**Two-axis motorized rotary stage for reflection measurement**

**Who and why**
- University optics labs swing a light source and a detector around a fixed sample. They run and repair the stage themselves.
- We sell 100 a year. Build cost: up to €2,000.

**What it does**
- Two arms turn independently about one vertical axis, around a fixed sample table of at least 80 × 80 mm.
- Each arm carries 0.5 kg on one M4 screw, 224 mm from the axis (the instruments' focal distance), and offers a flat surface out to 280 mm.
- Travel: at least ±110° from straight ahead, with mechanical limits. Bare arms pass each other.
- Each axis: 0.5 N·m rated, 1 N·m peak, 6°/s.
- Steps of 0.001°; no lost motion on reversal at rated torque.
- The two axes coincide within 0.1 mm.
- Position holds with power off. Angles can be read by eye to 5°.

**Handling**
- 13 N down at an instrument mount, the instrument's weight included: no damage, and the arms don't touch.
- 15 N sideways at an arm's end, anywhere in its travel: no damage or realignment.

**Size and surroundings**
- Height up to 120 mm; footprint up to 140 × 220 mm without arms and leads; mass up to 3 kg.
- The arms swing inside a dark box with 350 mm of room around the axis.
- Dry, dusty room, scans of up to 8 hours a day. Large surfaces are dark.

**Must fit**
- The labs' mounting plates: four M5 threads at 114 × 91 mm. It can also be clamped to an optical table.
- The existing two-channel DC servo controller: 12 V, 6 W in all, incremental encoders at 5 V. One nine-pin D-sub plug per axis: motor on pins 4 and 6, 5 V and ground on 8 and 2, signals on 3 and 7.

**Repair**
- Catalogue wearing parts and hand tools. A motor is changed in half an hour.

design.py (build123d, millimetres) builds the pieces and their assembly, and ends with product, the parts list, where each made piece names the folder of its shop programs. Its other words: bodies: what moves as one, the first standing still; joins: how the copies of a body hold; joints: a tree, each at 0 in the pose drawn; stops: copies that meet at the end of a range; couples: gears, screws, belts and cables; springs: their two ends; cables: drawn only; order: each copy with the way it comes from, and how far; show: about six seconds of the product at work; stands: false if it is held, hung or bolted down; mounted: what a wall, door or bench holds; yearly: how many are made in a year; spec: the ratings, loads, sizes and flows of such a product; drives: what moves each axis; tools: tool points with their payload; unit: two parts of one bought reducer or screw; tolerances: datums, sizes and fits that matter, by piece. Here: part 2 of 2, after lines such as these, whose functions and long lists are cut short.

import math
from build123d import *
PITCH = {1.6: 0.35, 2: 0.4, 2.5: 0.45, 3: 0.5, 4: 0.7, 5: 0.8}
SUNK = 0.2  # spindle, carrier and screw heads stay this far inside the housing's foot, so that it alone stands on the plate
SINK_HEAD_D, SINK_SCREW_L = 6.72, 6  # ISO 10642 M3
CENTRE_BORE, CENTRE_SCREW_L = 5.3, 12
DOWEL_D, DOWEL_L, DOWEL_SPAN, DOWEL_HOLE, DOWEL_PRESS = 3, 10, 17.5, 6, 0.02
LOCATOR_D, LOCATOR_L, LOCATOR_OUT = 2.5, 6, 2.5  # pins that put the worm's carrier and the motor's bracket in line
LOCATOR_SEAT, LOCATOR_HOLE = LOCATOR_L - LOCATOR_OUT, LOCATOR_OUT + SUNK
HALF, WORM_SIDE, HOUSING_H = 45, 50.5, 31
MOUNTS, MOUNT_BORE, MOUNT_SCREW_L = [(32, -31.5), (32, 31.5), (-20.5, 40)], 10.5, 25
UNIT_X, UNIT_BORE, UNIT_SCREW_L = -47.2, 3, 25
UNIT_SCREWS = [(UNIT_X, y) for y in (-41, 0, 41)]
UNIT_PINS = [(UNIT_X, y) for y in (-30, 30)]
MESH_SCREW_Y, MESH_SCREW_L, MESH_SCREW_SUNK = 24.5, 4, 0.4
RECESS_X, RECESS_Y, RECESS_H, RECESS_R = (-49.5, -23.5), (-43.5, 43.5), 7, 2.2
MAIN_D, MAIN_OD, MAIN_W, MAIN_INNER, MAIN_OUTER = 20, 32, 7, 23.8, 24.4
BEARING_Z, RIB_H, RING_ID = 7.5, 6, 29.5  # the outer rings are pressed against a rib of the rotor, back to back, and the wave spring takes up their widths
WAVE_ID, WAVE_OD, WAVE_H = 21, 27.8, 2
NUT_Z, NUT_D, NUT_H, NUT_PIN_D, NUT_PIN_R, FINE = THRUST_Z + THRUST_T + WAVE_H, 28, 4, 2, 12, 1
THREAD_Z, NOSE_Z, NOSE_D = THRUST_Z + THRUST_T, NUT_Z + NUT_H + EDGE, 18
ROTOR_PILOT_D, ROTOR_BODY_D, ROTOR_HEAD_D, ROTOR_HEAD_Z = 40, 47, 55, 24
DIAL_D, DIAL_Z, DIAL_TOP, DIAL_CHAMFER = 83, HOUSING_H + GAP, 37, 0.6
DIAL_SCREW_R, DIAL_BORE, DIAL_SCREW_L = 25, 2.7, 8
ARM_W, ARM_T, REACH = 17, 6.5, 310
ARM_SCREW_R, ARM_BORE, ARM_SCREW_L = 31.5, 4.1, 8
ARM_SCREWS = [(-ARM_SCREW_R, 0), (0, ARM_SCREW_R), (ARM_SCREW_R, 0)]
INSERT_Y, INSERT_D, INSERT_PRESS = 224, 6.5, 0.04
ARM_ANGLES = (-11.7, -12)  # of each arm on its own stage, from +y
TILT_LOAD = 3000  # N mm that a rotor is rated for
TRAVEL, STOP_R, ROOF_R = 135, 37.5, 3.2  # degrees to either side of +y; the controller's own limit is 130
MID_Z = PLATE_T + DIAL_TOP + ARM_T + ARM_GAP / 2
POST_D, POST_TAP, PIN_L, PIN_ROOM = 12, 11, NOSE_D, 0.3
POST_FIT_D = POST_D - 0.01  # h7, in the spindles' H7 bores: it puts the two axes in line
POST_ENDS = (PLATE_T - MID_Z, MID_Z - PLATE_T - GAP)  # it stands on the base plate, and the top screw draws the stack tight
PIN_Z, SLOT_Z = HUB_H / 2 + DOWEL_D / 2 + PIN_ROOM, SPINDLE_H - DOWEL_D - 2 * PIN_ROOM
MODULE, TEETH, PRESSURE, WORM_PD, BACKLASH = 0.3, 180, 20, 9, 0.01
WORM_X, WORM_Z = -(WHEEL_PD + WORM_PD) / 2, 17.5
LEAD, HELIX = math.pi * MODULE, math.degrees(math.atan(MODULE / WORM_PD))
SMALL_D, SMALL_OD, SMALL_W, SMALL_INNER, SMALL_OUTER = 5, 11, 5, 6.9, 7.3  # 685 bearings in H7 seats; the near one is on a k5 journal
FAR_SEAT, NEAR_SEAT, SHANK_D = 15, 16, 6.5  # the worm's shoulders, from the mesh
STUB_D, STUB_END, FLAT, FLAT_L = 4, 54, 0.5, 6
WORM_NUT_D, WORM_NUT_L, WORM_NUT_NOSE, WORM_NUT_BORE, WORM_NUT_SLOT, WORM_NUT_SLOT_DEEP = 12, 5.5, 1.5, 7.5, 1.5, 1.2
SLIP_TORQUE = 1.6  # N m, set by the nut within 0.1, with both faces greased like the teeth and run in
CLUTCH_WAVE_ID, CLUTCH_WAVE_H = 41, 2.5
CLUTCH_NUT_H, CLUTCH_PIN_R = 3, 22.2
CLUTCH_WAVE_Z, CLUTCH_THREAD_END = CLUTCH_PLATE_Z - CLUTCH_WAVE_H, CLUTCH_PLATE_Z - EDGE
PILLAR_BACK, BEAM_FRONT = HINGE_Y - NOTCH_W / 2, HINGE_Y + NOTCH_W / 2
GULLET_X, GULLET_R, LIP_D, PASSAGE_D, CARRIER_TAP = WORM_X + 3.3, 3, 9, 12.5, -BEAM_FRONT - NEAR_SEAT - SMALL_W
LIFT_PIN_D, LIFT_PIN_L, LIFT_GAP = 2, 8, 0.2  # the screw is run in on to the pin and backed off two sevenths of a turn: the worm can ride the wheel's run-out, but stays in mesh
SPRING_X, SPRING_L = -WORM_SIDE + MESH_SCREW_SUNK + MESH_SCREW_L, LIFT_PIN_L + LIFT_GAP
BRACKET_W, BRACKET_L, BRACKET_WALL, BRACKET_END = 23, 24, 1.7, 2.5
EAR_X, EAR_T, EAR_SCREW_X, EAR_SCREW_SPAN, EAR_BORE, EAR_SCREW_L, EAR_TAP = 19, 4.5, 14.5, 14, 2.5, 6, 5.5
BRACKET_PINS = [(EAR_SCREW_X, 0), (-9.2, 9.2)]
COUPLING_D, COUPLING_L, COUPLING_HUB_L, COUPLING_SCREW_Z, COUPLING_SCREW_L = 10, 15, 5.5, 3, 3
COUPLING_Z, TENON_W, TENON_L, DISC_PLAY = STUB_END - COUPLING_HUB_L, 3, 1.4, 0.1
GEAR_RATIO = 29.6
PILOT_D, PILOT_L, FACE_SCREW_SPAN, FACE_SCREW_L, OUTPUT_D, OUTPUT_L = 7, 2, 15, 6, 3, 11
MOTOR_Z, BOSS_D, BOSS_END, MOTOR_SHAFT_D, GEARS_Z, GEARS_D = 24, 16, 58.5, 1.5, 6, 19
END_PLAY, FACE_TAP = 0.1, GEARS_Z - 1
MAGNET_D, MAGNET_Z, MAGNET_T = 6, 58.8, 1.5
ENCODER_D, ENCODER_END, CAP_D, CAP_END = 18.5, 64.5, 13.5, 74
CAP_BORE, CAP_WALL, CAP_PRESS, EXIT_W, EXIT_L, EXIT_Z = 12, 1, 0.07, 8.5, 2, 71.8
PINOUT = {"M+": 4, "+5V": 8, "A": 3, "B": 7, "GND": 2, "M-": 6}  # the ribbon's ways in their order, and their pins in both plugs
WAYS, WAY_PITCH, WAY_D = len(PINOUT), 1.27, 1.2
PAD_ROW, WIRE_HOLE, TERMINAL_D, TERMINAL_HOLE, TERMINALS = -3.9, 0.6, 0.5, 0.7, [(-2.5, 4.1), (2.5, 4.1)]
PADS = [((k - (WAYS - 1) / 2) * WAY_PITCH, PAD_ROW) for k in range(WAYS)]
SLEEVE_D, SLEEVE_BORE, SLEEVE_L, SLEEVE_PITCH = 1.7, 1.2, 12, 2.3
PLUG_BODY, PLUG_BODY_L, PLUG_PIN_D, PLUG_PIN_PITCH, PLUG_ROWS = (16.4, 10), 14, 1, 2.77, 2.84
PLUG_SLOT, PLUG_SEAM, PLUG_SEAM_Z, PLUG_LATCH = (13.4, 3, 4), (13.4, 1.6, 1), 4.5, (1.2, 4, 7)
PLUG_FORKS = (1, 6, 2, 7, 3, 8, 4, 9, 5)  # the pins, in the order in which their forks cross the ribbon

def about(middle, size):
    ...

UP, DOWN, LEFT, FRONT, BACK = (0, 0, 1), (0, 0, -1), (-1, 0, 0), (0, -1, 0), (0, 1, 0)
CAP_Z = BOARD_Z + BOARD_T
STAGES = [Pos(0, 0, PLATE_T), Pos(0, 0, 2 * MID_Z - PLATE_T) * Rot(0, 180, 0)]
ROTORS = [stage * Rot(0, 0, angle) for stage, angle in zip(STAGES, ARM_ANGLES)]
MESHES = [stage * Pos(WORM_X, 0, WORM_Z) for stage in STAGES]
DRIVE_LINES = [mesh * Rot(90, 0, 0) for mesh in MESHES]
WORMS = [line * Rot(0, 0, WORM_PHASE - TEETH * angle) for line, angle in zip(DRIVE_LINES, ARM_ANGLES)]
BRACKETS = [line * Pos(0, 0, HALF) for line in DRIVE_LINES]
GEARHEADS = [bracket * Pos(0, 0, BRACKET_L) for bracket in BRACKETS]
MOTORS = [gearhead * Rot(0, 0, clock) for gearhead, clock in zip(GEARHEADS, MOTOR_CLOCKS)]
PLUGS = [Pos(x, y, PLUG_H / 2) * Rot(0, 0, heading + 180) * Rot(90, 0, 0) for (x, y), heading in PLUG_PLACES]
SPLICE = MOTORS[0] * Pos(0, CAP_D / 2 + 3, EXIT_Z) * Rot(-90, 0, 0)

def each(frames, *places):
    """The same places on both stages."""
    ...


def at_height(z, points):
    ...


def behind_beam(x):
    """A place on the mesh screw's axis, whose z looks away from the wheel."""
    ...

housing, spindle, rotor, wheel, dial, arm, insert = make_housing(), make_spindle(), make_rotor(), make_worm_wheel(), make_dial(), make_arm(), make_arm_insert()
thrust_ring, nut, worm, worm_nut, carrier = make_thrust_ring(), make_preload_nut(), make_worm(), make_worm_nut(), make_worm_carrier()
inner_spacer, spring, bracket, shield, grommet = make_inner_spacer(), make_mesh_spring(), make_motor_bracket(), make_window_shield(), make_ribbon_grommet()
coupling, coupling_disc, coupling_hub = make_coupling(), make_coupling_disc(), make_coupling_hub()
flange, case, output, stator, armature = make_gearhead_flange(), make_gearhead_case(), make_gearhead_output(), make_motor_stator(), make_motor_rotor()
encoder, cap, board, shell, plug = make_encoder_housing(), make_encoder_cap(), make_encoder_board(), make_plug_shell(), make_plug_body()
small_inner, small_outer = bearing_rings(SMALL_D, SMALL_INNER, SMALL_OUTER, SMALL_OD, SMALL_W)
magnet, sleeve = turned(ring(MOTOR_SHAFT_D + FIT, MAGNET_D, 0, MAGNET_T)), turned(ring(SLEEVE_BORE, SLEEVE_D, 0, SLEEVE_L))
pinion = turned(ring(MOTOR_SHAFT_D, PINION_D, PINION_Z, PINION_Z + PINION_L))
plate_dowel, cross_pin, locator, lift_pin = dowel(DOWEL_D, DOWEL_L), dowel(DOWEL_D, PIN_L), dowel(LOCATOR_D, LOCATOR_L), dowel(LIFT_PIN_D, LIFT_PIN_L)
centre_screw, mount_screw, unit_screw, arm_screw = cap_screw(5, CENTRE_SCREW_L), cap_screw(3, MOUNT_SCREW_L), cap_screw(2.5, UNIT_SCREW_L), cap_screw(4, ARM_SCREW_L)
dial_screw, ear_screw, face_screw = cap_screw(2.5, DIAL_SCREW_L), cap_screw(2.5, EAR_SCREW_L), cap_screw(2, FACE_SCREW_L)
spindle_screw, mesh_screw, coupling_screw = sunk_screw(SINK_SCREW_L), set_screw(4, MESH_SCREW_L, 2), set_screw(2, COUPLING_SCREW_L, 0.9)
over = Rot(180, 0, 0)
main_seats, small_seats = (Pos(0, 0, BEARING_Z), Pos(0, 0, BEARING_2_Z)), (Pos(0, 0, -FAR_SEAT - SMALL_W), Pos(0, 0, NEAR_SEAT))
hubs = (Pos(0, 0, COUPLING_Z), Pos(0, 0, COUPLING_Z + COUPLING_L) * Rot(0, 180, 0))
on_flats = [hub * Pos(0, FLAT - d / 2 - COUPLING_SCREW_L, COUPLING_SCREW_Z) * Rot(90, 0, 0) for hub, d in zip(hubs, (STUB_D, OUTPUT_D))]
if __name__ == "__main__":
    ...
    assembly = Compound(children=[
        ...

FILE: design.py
        *[p * insert for p in each(ROTORS, Pos(0, INSERT_Y, DIAL_TOP))],  # Arm insert
        *[p * arm_screw for p in each(ROTORS, *at_height(DIAL_TOP + ARM_T - ARM_BORE, ARM_SCREWS))],  # Arm screw
        *[p * carrier for p in STAGES],  # Worm carrier
        *[p * locator for p in each(STAGES, *at_height(RECESS_H - LOCATOR_SEAT, UNIT_PINS))],  # Carrier pin
        *[p * unit_screw for p in each(STAGES, *at_height(HOUSING_H - UNIT_BORE, UNIT_SCREWS))],  # Worm base screw
        *[p * spring for p in each(STAGES, behind_beam(SPRING_X + SPRING_L))],  # Mesh spring
        *[p * lift_pin for p in each(STAGES, behind_beam(SPRING_X + SPRING_L))],  # Lift pin
        *[p * mesh_screw for p in each(STAGES, behind_beam(SPRING_X - MESH_SCREW_L))],  # Mesh screw
        *[p * worm for p in WORMS],  # Worm
        *[p * small_inner for p in each(WORMS, *small_seats)],  # Worm bearing inner ring
        *[p * small_outer for p in each(DRIVE_LINES, *small_seats)],  # Worm bearing outer ring
        *[p * worm_nut for p in each(DRIVE_LINES, Pos(0, 0, NEAR_SEAT + SMALL_W))],  # Worm nut
        *[p * coupling for p in each(WORMS, hubs[0])],  # Coupling
        *[p * coupling_disc for p in each(WORMS, Pos(0, 0, COUPLING_Z + COUPLING_L / 2))],  # Coupling disc
        *[p * coupling_hub for p in each(WORMS, hubs[1])],  # Coupling hub
        *[p * coupling_screw for p in each(WORMS, *on_flats)],  # Coupling screw
        *[p * bracket for p in BRACKETS],  # Motor bracket
        *[p * shield for p in BRACKETS],  # Window shield
        *[p * locator for p in each(BRACKETS, *at_height(-LOCATOR_SEAT, BRACKET_PINS))],  # Bracket pin
        *[p * ear_screw for p in each(BRACKETS, *[Pos(EAR_SCREW_X, y, EAR_T - EAR_BORE) for y in about(0, EAR_SCREW_SPAN)])],  # Bracket screw
        *[p * over * face_screw for p in each(GEARHEADS, *[Pos(x, 0, -BRACKET_END) for x in about(0, FACE_SCREW_SPAN)])],  # Gearhead screw
        *[p * flange for p in GEARHEADS],  # Gearhead flange
        *[p * case for p in GEARHEADS],  # Gearhead case
        *[p * output for p in each(WORMS, Pos(0, 0, HALF + BRACKET_L))],  # Gearhead output
        *[p * pinion for p in MOTORS],  # Gearhead pinion
        *[p * stator for p in MOTORS],  # Motor stator
        *[p * armature for p in MOTORS],  # Motor rotor
        *[p * magnet for p in each(MOTORS, Pos(0, 0, MAGNET_Z))],  # Encoder magnet
        *[p * encoder for p in MOTORS],  # Encoder housing
        *[p * board for p in each(MOTORS, Pos(0, 0, CAP_Z) * Rot(0, 180, 0))],  # Encoder board
        *[p * cap for p in MOTORS],  # Encoder cap
        *[p * grommet for p in each(MOTORS, Pos(0, CAP_D / 2, EXIT_Z) * Rot(90, 0, 0))],  # Ribbon grommet
        *[SPLICE * Pos(x * SLEEVE_PITCH / WAY_PITCH, 0, 0) * sleeve for x, _ in PADS],  # Splice sleeve
        *[p * shell for p in PLUGS],  # Plug shell
        *[p * plug for p in PLUGS],  # Plug body
    ])

SIDES = ("lower", "upper")
ANODISED, STEEL, BLACK_STEEL, RIBBON = "#3d4360 anodised aluminium", "stainless steel", "blackened steel", "#b4b2cf plastic"
AL, STAINLESS = "aluminium 6061-T6", "stainless steel 303"
GEARHEAD = "backlash-free spur gearbox 22 mm, 29.6:1, 0.1 N m"
MOTOR = "coreless DC motor 20 mm, 12 V 3 W, with rear shaft"
COUPLING = "Oldham coupling 10 x 15 with acetal disc, bores 3 and 4, 0.3 N m, 0.5 mm parallel offset, 2 degrees"
PLUG = "D-sub DE-9 male IDC plug with strain relief, 1 A"


def point(frame, x=0, y=0, z=0):
    return [round(v, 3) for v in (frame * Pos(x, y, z)).position]


def way(frame, x=0, y=0, z=0):
    return [round(v, 4) for v in (frame * Pos(x, y, z)).position - frame.position]


def copies(n, *names):
    """The copies on stage n; a name stands alone, or with its count a stage."""
    pairs = [(name, 1) if isinstance(name, str) else name for name in names]
    return [f"{name}-{n * count + k + 1}" for name, count in pairs for k in range(count)]


def joined(how, *pairs):
    return [[*copies(n, *pair), how] for n in (0, 1) for pair in pairs]


def made(name, material, finish, **more):
    return {name: {"folder": name.lower().replace(" ", "_"), "material": material, "finish": finish, **more}}


def thread(male, d, pitch, start, end):
    return {"male": male, "d": d, "pitch": pitch, "from": list(start), "to": list(end)}


def put(what, source=None, travel=40, **more):
    return {"put": what, **({"from": source, "travel": travel} if source else {}), **more}


def stage_order(n):
    """One stage with its plate and arm, built aside."""
    side, one = SIDES[n], lambda *names: copies(n, *names)
    up, down, out = (way(STAGES[n], *v) for v in (UP, DOWN, LEFT))
    front, back, flats = list(FRONT), list(BACK), way(WORMS[n], *FRONT)
    sets = one(("Coupling screw", 2))
    main, small = (list(zip(one((f"{size} bearing inner ring", 2)), one((f"{size} bearing outer ring", 2)))) for size in ("Main", "Worm"))
    group = lambda name, *steps: {"group": f"{side} {name}", "steps": list(steps)}
    return [
        group("worm unit", put(one("Worm carrier")), put(one(("Carrier pin", 2)), up), put(list(small[0]), front, 70)),
        group("worm shaft", put(one("Worm")), put(list(small[1]), front)),
        group("rotor", put(one("Rotor")), put(list(main[0]), down), put(one("Inner spacer"), up), put(list(main[1]), up),
              put(one("Worm wheel"), down), put(one("Clutch plate"), down), put(one("Clutch spring"), down), put(one("Clutch nut"), down)),
        group("dial", put(one("Dial")), put(one("Stop pin"), up)),
        group("drive", put(one("Gearhead flange", "Gearhead case", "Gearhead output", "Gearhead pinion")), put(one("Motor stator", "Motor rotor"), front),
              put(one("Encoder magnet"), front), put(one("Encoder housing"), front),
              put(one("Encoder board"), front), put(one("Encoder cap"), front), put(one("Ribbon grommet"), way(MOTORS[n], *BACK)),
              put(one("Motor bracket"), back), put(one(("Gearhead screw", 2)), back), put(one("Coupling", "Coupling disc", "Coupling hub"), back), put(sets[1:], flats)),
        group("plate", put([("Base plate-1", "Top plate-1")[n]]), put(one(("Dowel", 2)), up)),
        group("arm", put(one("Arm")), put(one("Arm insert"), up)),
        group("stage", put(one("Housing")), put(one(("Bracket pin", 2)), front), put(one("Spindle"), up), put(one(("Spindle screw", 4)), down),
              put([f"@{side} worm unit"], down), put(one(("Worm base screw", 3)), up),
              put([f"@{side} rotor"], up), put(one("Thrust ring"), up), put(one("Wave spring"), up), put(one("Preload nut"), up),
              # Worm and wheel are a lapped pair, washed and coated with NLGI 2 PTFE grease; the worm is screwed in along the teeth once the rotor runs
              put([f"@{side} worm shaft"], front, 80, lead=LEAD, at=point(MESHES[n])), put(one("Worm nut"), front),
              put([f"@{side} dial"], up), put(one(("Dial screw", 4)), up), put(one("Mesh spring"), out), put(one("Lift pin"), out), put(one("Mesh screw"), out),
              put(one("Window shield"), front), put([f"@{side} drive"], front), put(one(("Bracket screw", 2)), front, 110), put(sets[:1], flats),
              put([f"@{side} plate"], down), put(one(("Mounting screw", 3)), up), put([f"@{side} arm"], up), put(one(("Arm screw", 3)), up)),
    ]


# Each ribbon's run from its cap to its plug: a point on its middle, and the way its width lies there
RIBBON_RUNS = [
    [((-6.5, -143, 18), (-0.6, -0.8, 0.1)), ((-8, -145, 11.5), (0, -1, 0)), ((-16, -148, 9), (0, -1, 0)), ((-27, -150, 14.5), (0, -1, 0)), ((-35.5, -152, 27), (0, -1, 0)),
     ((-36, -153, 39), (0, -1, 0)), ((-28, -154, 44), (0, -1, 0)), ((-18.5, -155, 38), (0, -1, 0)), ((-12, -156, 25), (-0.3, -1, 0)), ((-6.5, -159, 14.5), (-0.6, -0.8, 0)),
     ((1, -168, 7), (-0.6, -0.5, -0.6)), ((13, -183, 4.5), (-0.3, -0.3, -0.9)), ((31, -197, 5), (-0.2, -0.2, -1)), ((39, -211, 6), (0, 0, -1)), ((42, -224, 6), (0.4, 0.4, -0.8))],
    [((33, -140, 90.5), (0.6, 0.75, 0.25)), ((27.5, -138, 92), (0.2, 1, 0)), ((21.5, -138, 88), (0, 1, 0)), ((20, -138, 80), (0, 1, 0)), ((23.5, -138, 71), (0, 1, 0)),
     ((32.5, -140, 56), (0.2, 1, 0)), ((47.5, -144, 43), (0.6, 0.8, 0.2)), ((69, -160, 18), (0.8, 0.6, 0.2)), ((78, -171.5, 6.5), (0.7, 0.7, 0)), ((87, -177.5, 2.5), (0.2, 1, 0.1)),
     ((104, -167, 2.5), (-0.6, 0.8, 0.2)), ((133.5, -140, 3), (-0.75, 0.65, 0.2)), ((155.5, -110.5, 5), (-0.85, 0.55, 0))],
]


def conductor(n, k):
    """Way k of ribbon n, from its pad on the encoder board, which faces the motor, to its pin's fork in the plug."""
    x, bend = -PADS[k][0], EXIT_Z - CAP_Z - 1
    fork = (PLUG_FORKS.index([*PINOUT.values()][k]) - len(PLUG_FORKS) // 2) * WAY_PITCH
    local = lambda frame, p, d: (Vector(point(frame, *p)), Vector(way(frame, *d)))
    head = [local(MOTORS[n], (x, PAD_ROW, CAP_Z), UP), local(MOTORS[n], (x, PAD_ROW + bend, EXIT_Z), BACK), local(MOTORS[n], (x, CAP_D / 2, EXIT_Z), BACK)]
    if n == 0:
        head += [local(SPLICE, (x * SLEEVE_PITCH / WAY_PITCH, 0, z), UP) for z in (0, SLEEVE_L)]
    tail = [local(PLUGS[n], (fork, 0, z - PLUG_BODY_L), UP) for z in (0, PLUG_SLOT[2])]
    run = [head[-1][0]] + [Vector(middle) + Vector(across).normalized() * x for middle, across in RIBBON_RUNS[n]] + [tail[0][0]]
    free = [(b, ((b - a).normalized() + (c - b).normalized()).normalized()) for a, b, c in zip(run, run[1:], run[2:])]
    return {"d": WAY_D, "finish": RIBBON, "through": [["frame", [round(v, 2) for v in p], [round(v, 3) for v in d]] for p, d in head + free + tail]}


INSERTS = [point(rotor, 0, INSERT_Y, DIAL_TOP + ARM_T / 2) for rotor in ROTORS]
RANGES = [[end - angle * way(stage, *UP)[2] for end in (-TRAVEL, TRAVEL)] for stage, angle in zip(STAGES, ARM_ANGLES)]

product = {
    "name": "Two-axis coaxial motorized rotary stage",
    "yearly": 100,
    "pieces": {
        **made("Base plate", AL, ANODISED), **made("Top plate", AL, ANODISED), **made("Housing", AL, ANODISED), **made("Hub", AL, ANODISED),
        **made("Dial", AL, ANODISED), **made("Arm", AL, ANODISED), **made("Motor bracket", AL, ANODISED),
        **made("Post", STAINLESS, STEEL), **made("Arm insert", STAINLESS, STEEL), **made("Thrust ring", STAINLESS, STEEL),
        **made("Spindle", STAINLESS, STEEL, threads=[thread(True, MAIN_D, FINE, (0, 0, THREAD_Z), (0, 0, NOSE_Z))]),
        **made("Preload nut", "brass C360", "brass", threads=[thread(False, MAIN_D, FINE, (0, 0, 0), (0, 0, NUT_H))]),
        **made("Rotor", AL, "dark grey hard anodised aluminium", threads=[thread(True, ROTOR_PILOT_D, FINE, (0, 0, BEARING_Z), (0, 0, CLUTCH_THREAD_END))]),
        **made("Clutch nut", "brass C360", "brass", threads=[thread(False, ROTOR_PILOT_D, FINE, (0, 0, 0), (0, 0, CLUTCH_NUT_H))]),
        **made("Clutch plate", "stainless steel 304", STEEL), **made("Window shield", "stainless steel 304", STEEL), **made("Inner spacer", AL, "aluminium"),
        **made("Worm wheel", "phosphor bronze", "bronze"), **made("Worm", "alloy steel 42CrMo4", "steel"),
        **made("Worm carrier", AL, "aluminium", threads=[thread(False, WORM_NUT_D, FINE, (WORM_X, BEAM_FRONT, WORM_Z), (WORM_X, BEAM_FRONT + CARRIER_TAP, WORM_Z)),
                                                         *[thread(False, 2.5, PITCH[2.5], (x, y, RECESS_H), (x, y, SUNK)) for x, y in UNIT_SCREWS]]),
        **made("Worm nut", "brass C360", "brass", threads=[thread(True, WORM_NUT_D, FINE, (0, 0, WORM_NUT_NOSE), (0, 0, WORM_NUT_L))]),
        **made("Mesh spring", "spring steel", "steel"),
        **made("Encoder housing", AL, "aluminium"), **made("Encoder cap", AL, "aluminium"), **made("Encoder board", "FR4", "green plastic"),
        "Gearhead flange": {"bought": GEARHEAD, "finish": "brass", "material": "brass", "grams": 14,
                            "threads": [thread(False, 2, PITCH[2], (x, 0, 0), (x, 0, FACE_TAP)) for x in about(0, FACE_SCREW_SPAN)]},
        "Gearhead case": {"bought": GEARHEAD, "finish": "nickel", "material": "steel", "grams": 26},
        "Gearhead output": {"bought": GEARHEAD, "finish": "steel", "material": "steel", "grams": 14},
        "Gearhead pinion": {"bought": GEARHEAD, "finish": "brass", "material": "brass", "grams": 0.4},
        "Motor stator": {"bought": MOTOR, "finish": "brass", "material": "steel", "grams": 42},
        "Motor rotor": {"bought": MOTOR, "finish": "copper", "material": "steel", "grams": 8},
        "Encoder magnet": {"bought": "diametric NdFeB ring magnet 6 x 1.5 x 1.5", "finish": "nickel", "material": "steel", "grams": 0.3},
        **{name: {"bought": COUPLING, "finish": "aluminium", "material": "aluminium", "grams": 1.1,
                  "threads": [thread(False, 2, PITCH[2], (0, -COUPLING_D / 2, COUPLING_SCREW_Z), (0, -bore / 2, COUPLING_SCREW_Z))]} for name, bore in (("Coupling", STUB_D), ("Coupling hub", OUTPUT_D))},
        "Coupling disc": {"bought": COUPLING, "finish": "black plastic", "material": "acetal (POM)", "grams": 0.3},
        "Main bearing inner ring": {"bought": "BEARING 6804"}, "Main bearing outer ring": {"bought": "BEARING 6804"},
        "Worm bearing inner ring": {"bought": "BEARING 685"}, "Worm bearing outer ring": {"bought": "BEARING 685"},
        "Wave spring": {"bought": f"single-turn wave spring for a 28 bore, 2.8 high when free, 75 N at {WAVE_H}", "finish": "steel", "material": "spring steel", "grams": 0.9},
        "Clutch spring": {"bought": f"nested three-turn wave spring for a 50 bore, 3.6 high when free, 300 N at {CLUTCH_WAVE_H}", "finish": "steel", "material": "spring steel", "grams": 6.7},
        "Dowel": {"bought": f"ISO2338 {DOWEL_D}x{DOWEL_L}"}, "Stop pin": {"bought": f"ISO2338 {DOWEL_D}x{DOWEL_L}"},
        "Cross pin": {"bought": f"hardened dowel pin ISO 8734 A, {DOWEL_D} x {PIN_L}", "finish": "steel", "material": "steel", "grams": 1},  # oiled, and pressed right through the stainless post
        "Carrier pin": {"bought": f"ISO2338 {LOCATOR_D}x{LOCATOR_L}"}, "Bracket pin": {"bought": f"ISO2338 {LOCATOR_D}x{LOCATOR_L}"}, "Lift pin": {"bought": f"ISO2338 {LIFT_PIN_D}x{LIFT_PIN_L}"},
        "Centre screw": {"bought": f"ISO4762 M5x{CENTRE_SCREW_L}", "finish": BLACK_STEEL}, "Mounting screw": {"bought": f"ISO4762 M3x{MOUNT_SCREW_L}", "finish": BLACK_STEEL},
        "Spindle screw": {"bought": f"ISO10642 M3x{SINK_SCREW_L}"},
        "Dial screw": {"bought": f"ISO4762 M2.5x{DIAL_SCREW_L}", "finish": BLACK_STEEL}, "Arm screw": {"bought": f"ISO4762 M4x{ARM_SCREW_L}", "finish": BLACK_STEEL},
        "Worm base screw": {"bought": f"ISO4762 M2.5x{UNIT_SCREW_L}", "finish": STEEL},
        "Mesh screw": {"bought": f"ISO4026 M4x{MESH_SCREW_L}", "finish": STEEL}, "Coupling screw": {"bought": f"ISO4026 M2x{COUPLING_SCREW_L}"},
        "Bracket screw": {"bought": f"ISO4762 M2.5x{EAR_SCREW_L}", "finish": STEEL}, "Gearhead screw": {"bought": f"ISO4762 M2x{FACE_SCREW_L}", "finish": STEEL},
        "Ribbon grommet": {"bought": "adhesive-lined heat-shrink sleeve 6/2", "finish": RIBBON, "material": "PVC", "grams": 0.05},
        "Splice sleeve": {"bought": f"heat-shrink solder sleeve {SLEEVE_D} x {SLEEVE_L}", "finish": "#14a5dc plastic", "material": "PVC", "grams": 0.05},
        "Plug shell": {"bought": PLUG, "finish": "brass", "material": "steel", "grams": 4},
        "Plug body": {"bought": PLUG, "finish": "black plastic", "material": "PBT", "grams": 4},
    },
    "bodies": {
        "frame": ["Base plate-1"],
        **{f"{side} arm": copies(n, "Rotor", ("Main bearing outer ring", 2), "Worm wheel", "Clutch plate", "Clutch spring", "Clutch nut", "Dial", "Stop pin", ("Dial screw", 4), "Arm", "Arm insert", ("Arm screw", 3)) for n, side in enumerate(SIDES)},
        **{f"{side} worm": copies(n, "Worm", ("Worm bearing inner ring", 2), "Coupling", "Coupling disc", "Coupling hub", ("Coupling screw", 2), "Gearhead output") for n, side in enumerate(SIDES)},
        **{f"{side} armature": copies(n, "Motor rotor", "Gearhead pinion", "Encoder magnet") for n, side in enumerate(SIDES)},
    },
    "joins": [
        *[[pin, "Post-1", "press"] for pin in ("Cross pin-1", "Cross pin-2")],
        *[[pin, plate, "press"] for n, plate in enumerate(("Base plate-1", "Top plate-1")) for pin in copies(n, ("Dowel", 2))],
        *[[pin, *copies(n, seat), "press"] for n in (0, 1) for name, seat in (("Carrier pin", "Worm carrier"), ("Bracket pin", "Housing"), ("Main bearing outer ring", "Rotor")) for pin in copies(n, (name, 2))],
        *joined("press", ("Arm insert", "Arm"), ("Stop pin", "Dial"), ("Encoder cap", "Encoder housing")), *joined("solder", ("Encoder board", "Motor stator")),
        *joined("glue", ("Encoder magnet", "Motor rotor"), ("Encoder housing", "Motor stator"), ("Ribbon grommet", "Encoder cap")),
        # Motor, pinion and gearhead come joined from their maker, the motor screwed into the gearhead's sleeve
        *joined("press", ("Gearhead pinion", "Motor rotor"), ("Motor stator", "Gearhead case")),
        # The four settings are kept by removable thread locker, as are the screws of the couplings, dials and arms
        *joined("glue", ("Preload nut", "Spindle"), ("Clutch nut", "Rotor"), ("Worm nut", "Worm carrier"), ("Mesh screw", "Housing")),
        *[[copies(n, ("Worm bearing inner ring", 2))[1], f"Worm-{n + 1}", "press"] for n in (0, 1)],
    ],
    "joints": [joint for n, side in enumerate(SIDES) for joint in (
        {"name": f"{side} axis", "type": "hinge", "on": "frame", "moves": f"{side} arm", "at": point(STAGES[n], z=WORM_Z), "axis": [0, 0, 1], "range": RANGES[n]},
        {"name": f"{side} worm", "type": "hinge", "on": "frame", "moves": f"{side} worm", "at": point(MESHES[n]), "axis": list(FRONT)},
        {"name": f"{side} motor", "type": "hinge", "on": "frame", "moves": f"{side} armature", "at": point(MOTORS[n], z=MOTOR_Z), "axis": list(FRONT)})],
    "stops": [{"joint": f"{side} axis", "at": end, "between": copies(n, "Stop pin", "Housing")} for n, side in enumerate(SIDES) for end in RANGES[n]],
    "couples": [couple for n, side in enumerate(SIDES) for couple in (
        {"follows": f"{side} worm", "drive": f"{side} axis", "ratio": -TEETH * way(STAGES[n], *UP)[2], "between": copies(n, "Worm", "Worm wheel")},
        {"follows": f"{side} motor", "drive": f"{side} worm", "ratio": GEAR_RATIO, "between": copies(n, "Gearhead pinion", "Gearhead output"), "unit": True})],
    # The mesh spring's 5.3 N are 9 N at the teeth, which keeps both flanks in touch to 0.65 N m. Above that the beam lies on its lift pin, so no tooth can skip.
    # The worm locks by itself, so there is no brake; the clutch slips before a hand can overload its teeth
    "drives": [{"joint": f"{side} axis", "by": copies(n, "Motor stator", "Motor rotor"), "rated": 0.5, "peak": 1, "speed": 6} for n, side in enumerate(SIDES)],
    "tools": [{"on": f"Arm-{n + 1}", "at": INSERTS[n], "payload_kg": 0.5} for n in (0, 1)],
    "springs": [{"copy": f"Mesh spring-{n + 1}", "from": ["frame", point(stage, SPRING_X, MESH_SCREW_Y, WORM_Z)], "to": ["frame", point(stage, SPRING_X + SPRING_L, MESH_SCREW_Y, WORM_Z)]} for n, stage in enumerate(STAGES)],
    # The two-channel servo controller stands apart, and each axis has one six-way 28 AWG ribbon (1 A a way) from its DE-9 plug to its encoder board.
    # Motor rail: the channel's bridge, +-12 V, 0.06 A at the rated torque and limited to 0.1 A (1.2 N m), on pins 4 and 6; the board passes it to the motor's terminals.
    # Logic rail: the controller's 5 V, 20 mA, on pins 8 and 2, for the encoder chip; its channels A and B return on pins 3 and 7 to the channel's counter.
    # The controller's stop button cuts the motor rail and leaves the encoders counting. There is no brake, limit switch or fan.
    # Homing: each axis creeps on to an end stop at 1 degree a second under the 0.1 A limit, and breaks away from it with 0.2 A for a tenth of a second; its zero lies a stored count from there, taught once after assembly.
    # The stop pin turns with the arm, so homing finds the same zero after the clutch has slipped.
    "cables": [conductor(n, k) for n in (0, 1) for k in range(WAYS)],
    "order": [
        *stage_order(0), *stage_order(1),
        {"group": "post", "steps": [put(["Post-1"]), put(["Cross pin-1"], [1, 0, 0]), put(["Hub-1"], [0, 0, 1], 60), put(["Cross pin-2"], [1, 0, 0])]},
        put(["@lower stage"]), put(["@post"], [0, 0, 1], 60), put(["Centre screw-1"], [0, 0, -1]), put(["@upper stage"], [0, 0, 1], 60), put(["Centre screw-2"], [0, 0, 1]),
        put(copies(0, ("Splice sleeve", WAYS)), [1, 0, 0]), *[put(copies(n, "Plug shell", "Plug body"), [0, 0, 1]) for n in (0, 1)],
    ],
    "show": [{"move": {"lower axis": -60, "upper axis": 60}, "seconds": 2}, {"move": {"lower axis": -110, "upper axis": 110}, "seconds": 1.2},
             {"move": {"upper axis": -60}, "seconds": 2}, {"move": {"lower axis": 0, "upper axis": 0}, "seconds": 1.5}],
    "tolerances": {"Post": {"datums": [[0, POST_FIT_D / 2, 0], [0, POST_D / 3, POST_ENDS[0]]],
                            "features": [{"at": [0, POST_FIT_D / 2, 0], "size": "h7"}, *[{"at": [POST_D / 4, 0, z], "d": DOWEL_D - DOWEL_PRESS, "position": 0.05} for z in (-PIN_Z, PIN_Z)]]}},
    "mounted": ["Base plate-1"],
    "stands": False,
    "spec": {"grams": 2480, "volts": 12, "watts": 6, "size": [None, None, 2 * MID_Z],
             "loads": [*[{"joint": f"{side} axis", "newton_metres": SLIP_TORQUE} for side in SIDES],
                       *[{"on": f"Arm-{n + 1}", "newtons": round(TILT_LOAD / INSERT_Y), "way": list(DOWN), "at": INSERTS[n]} for n in (0, 1)]]},
}
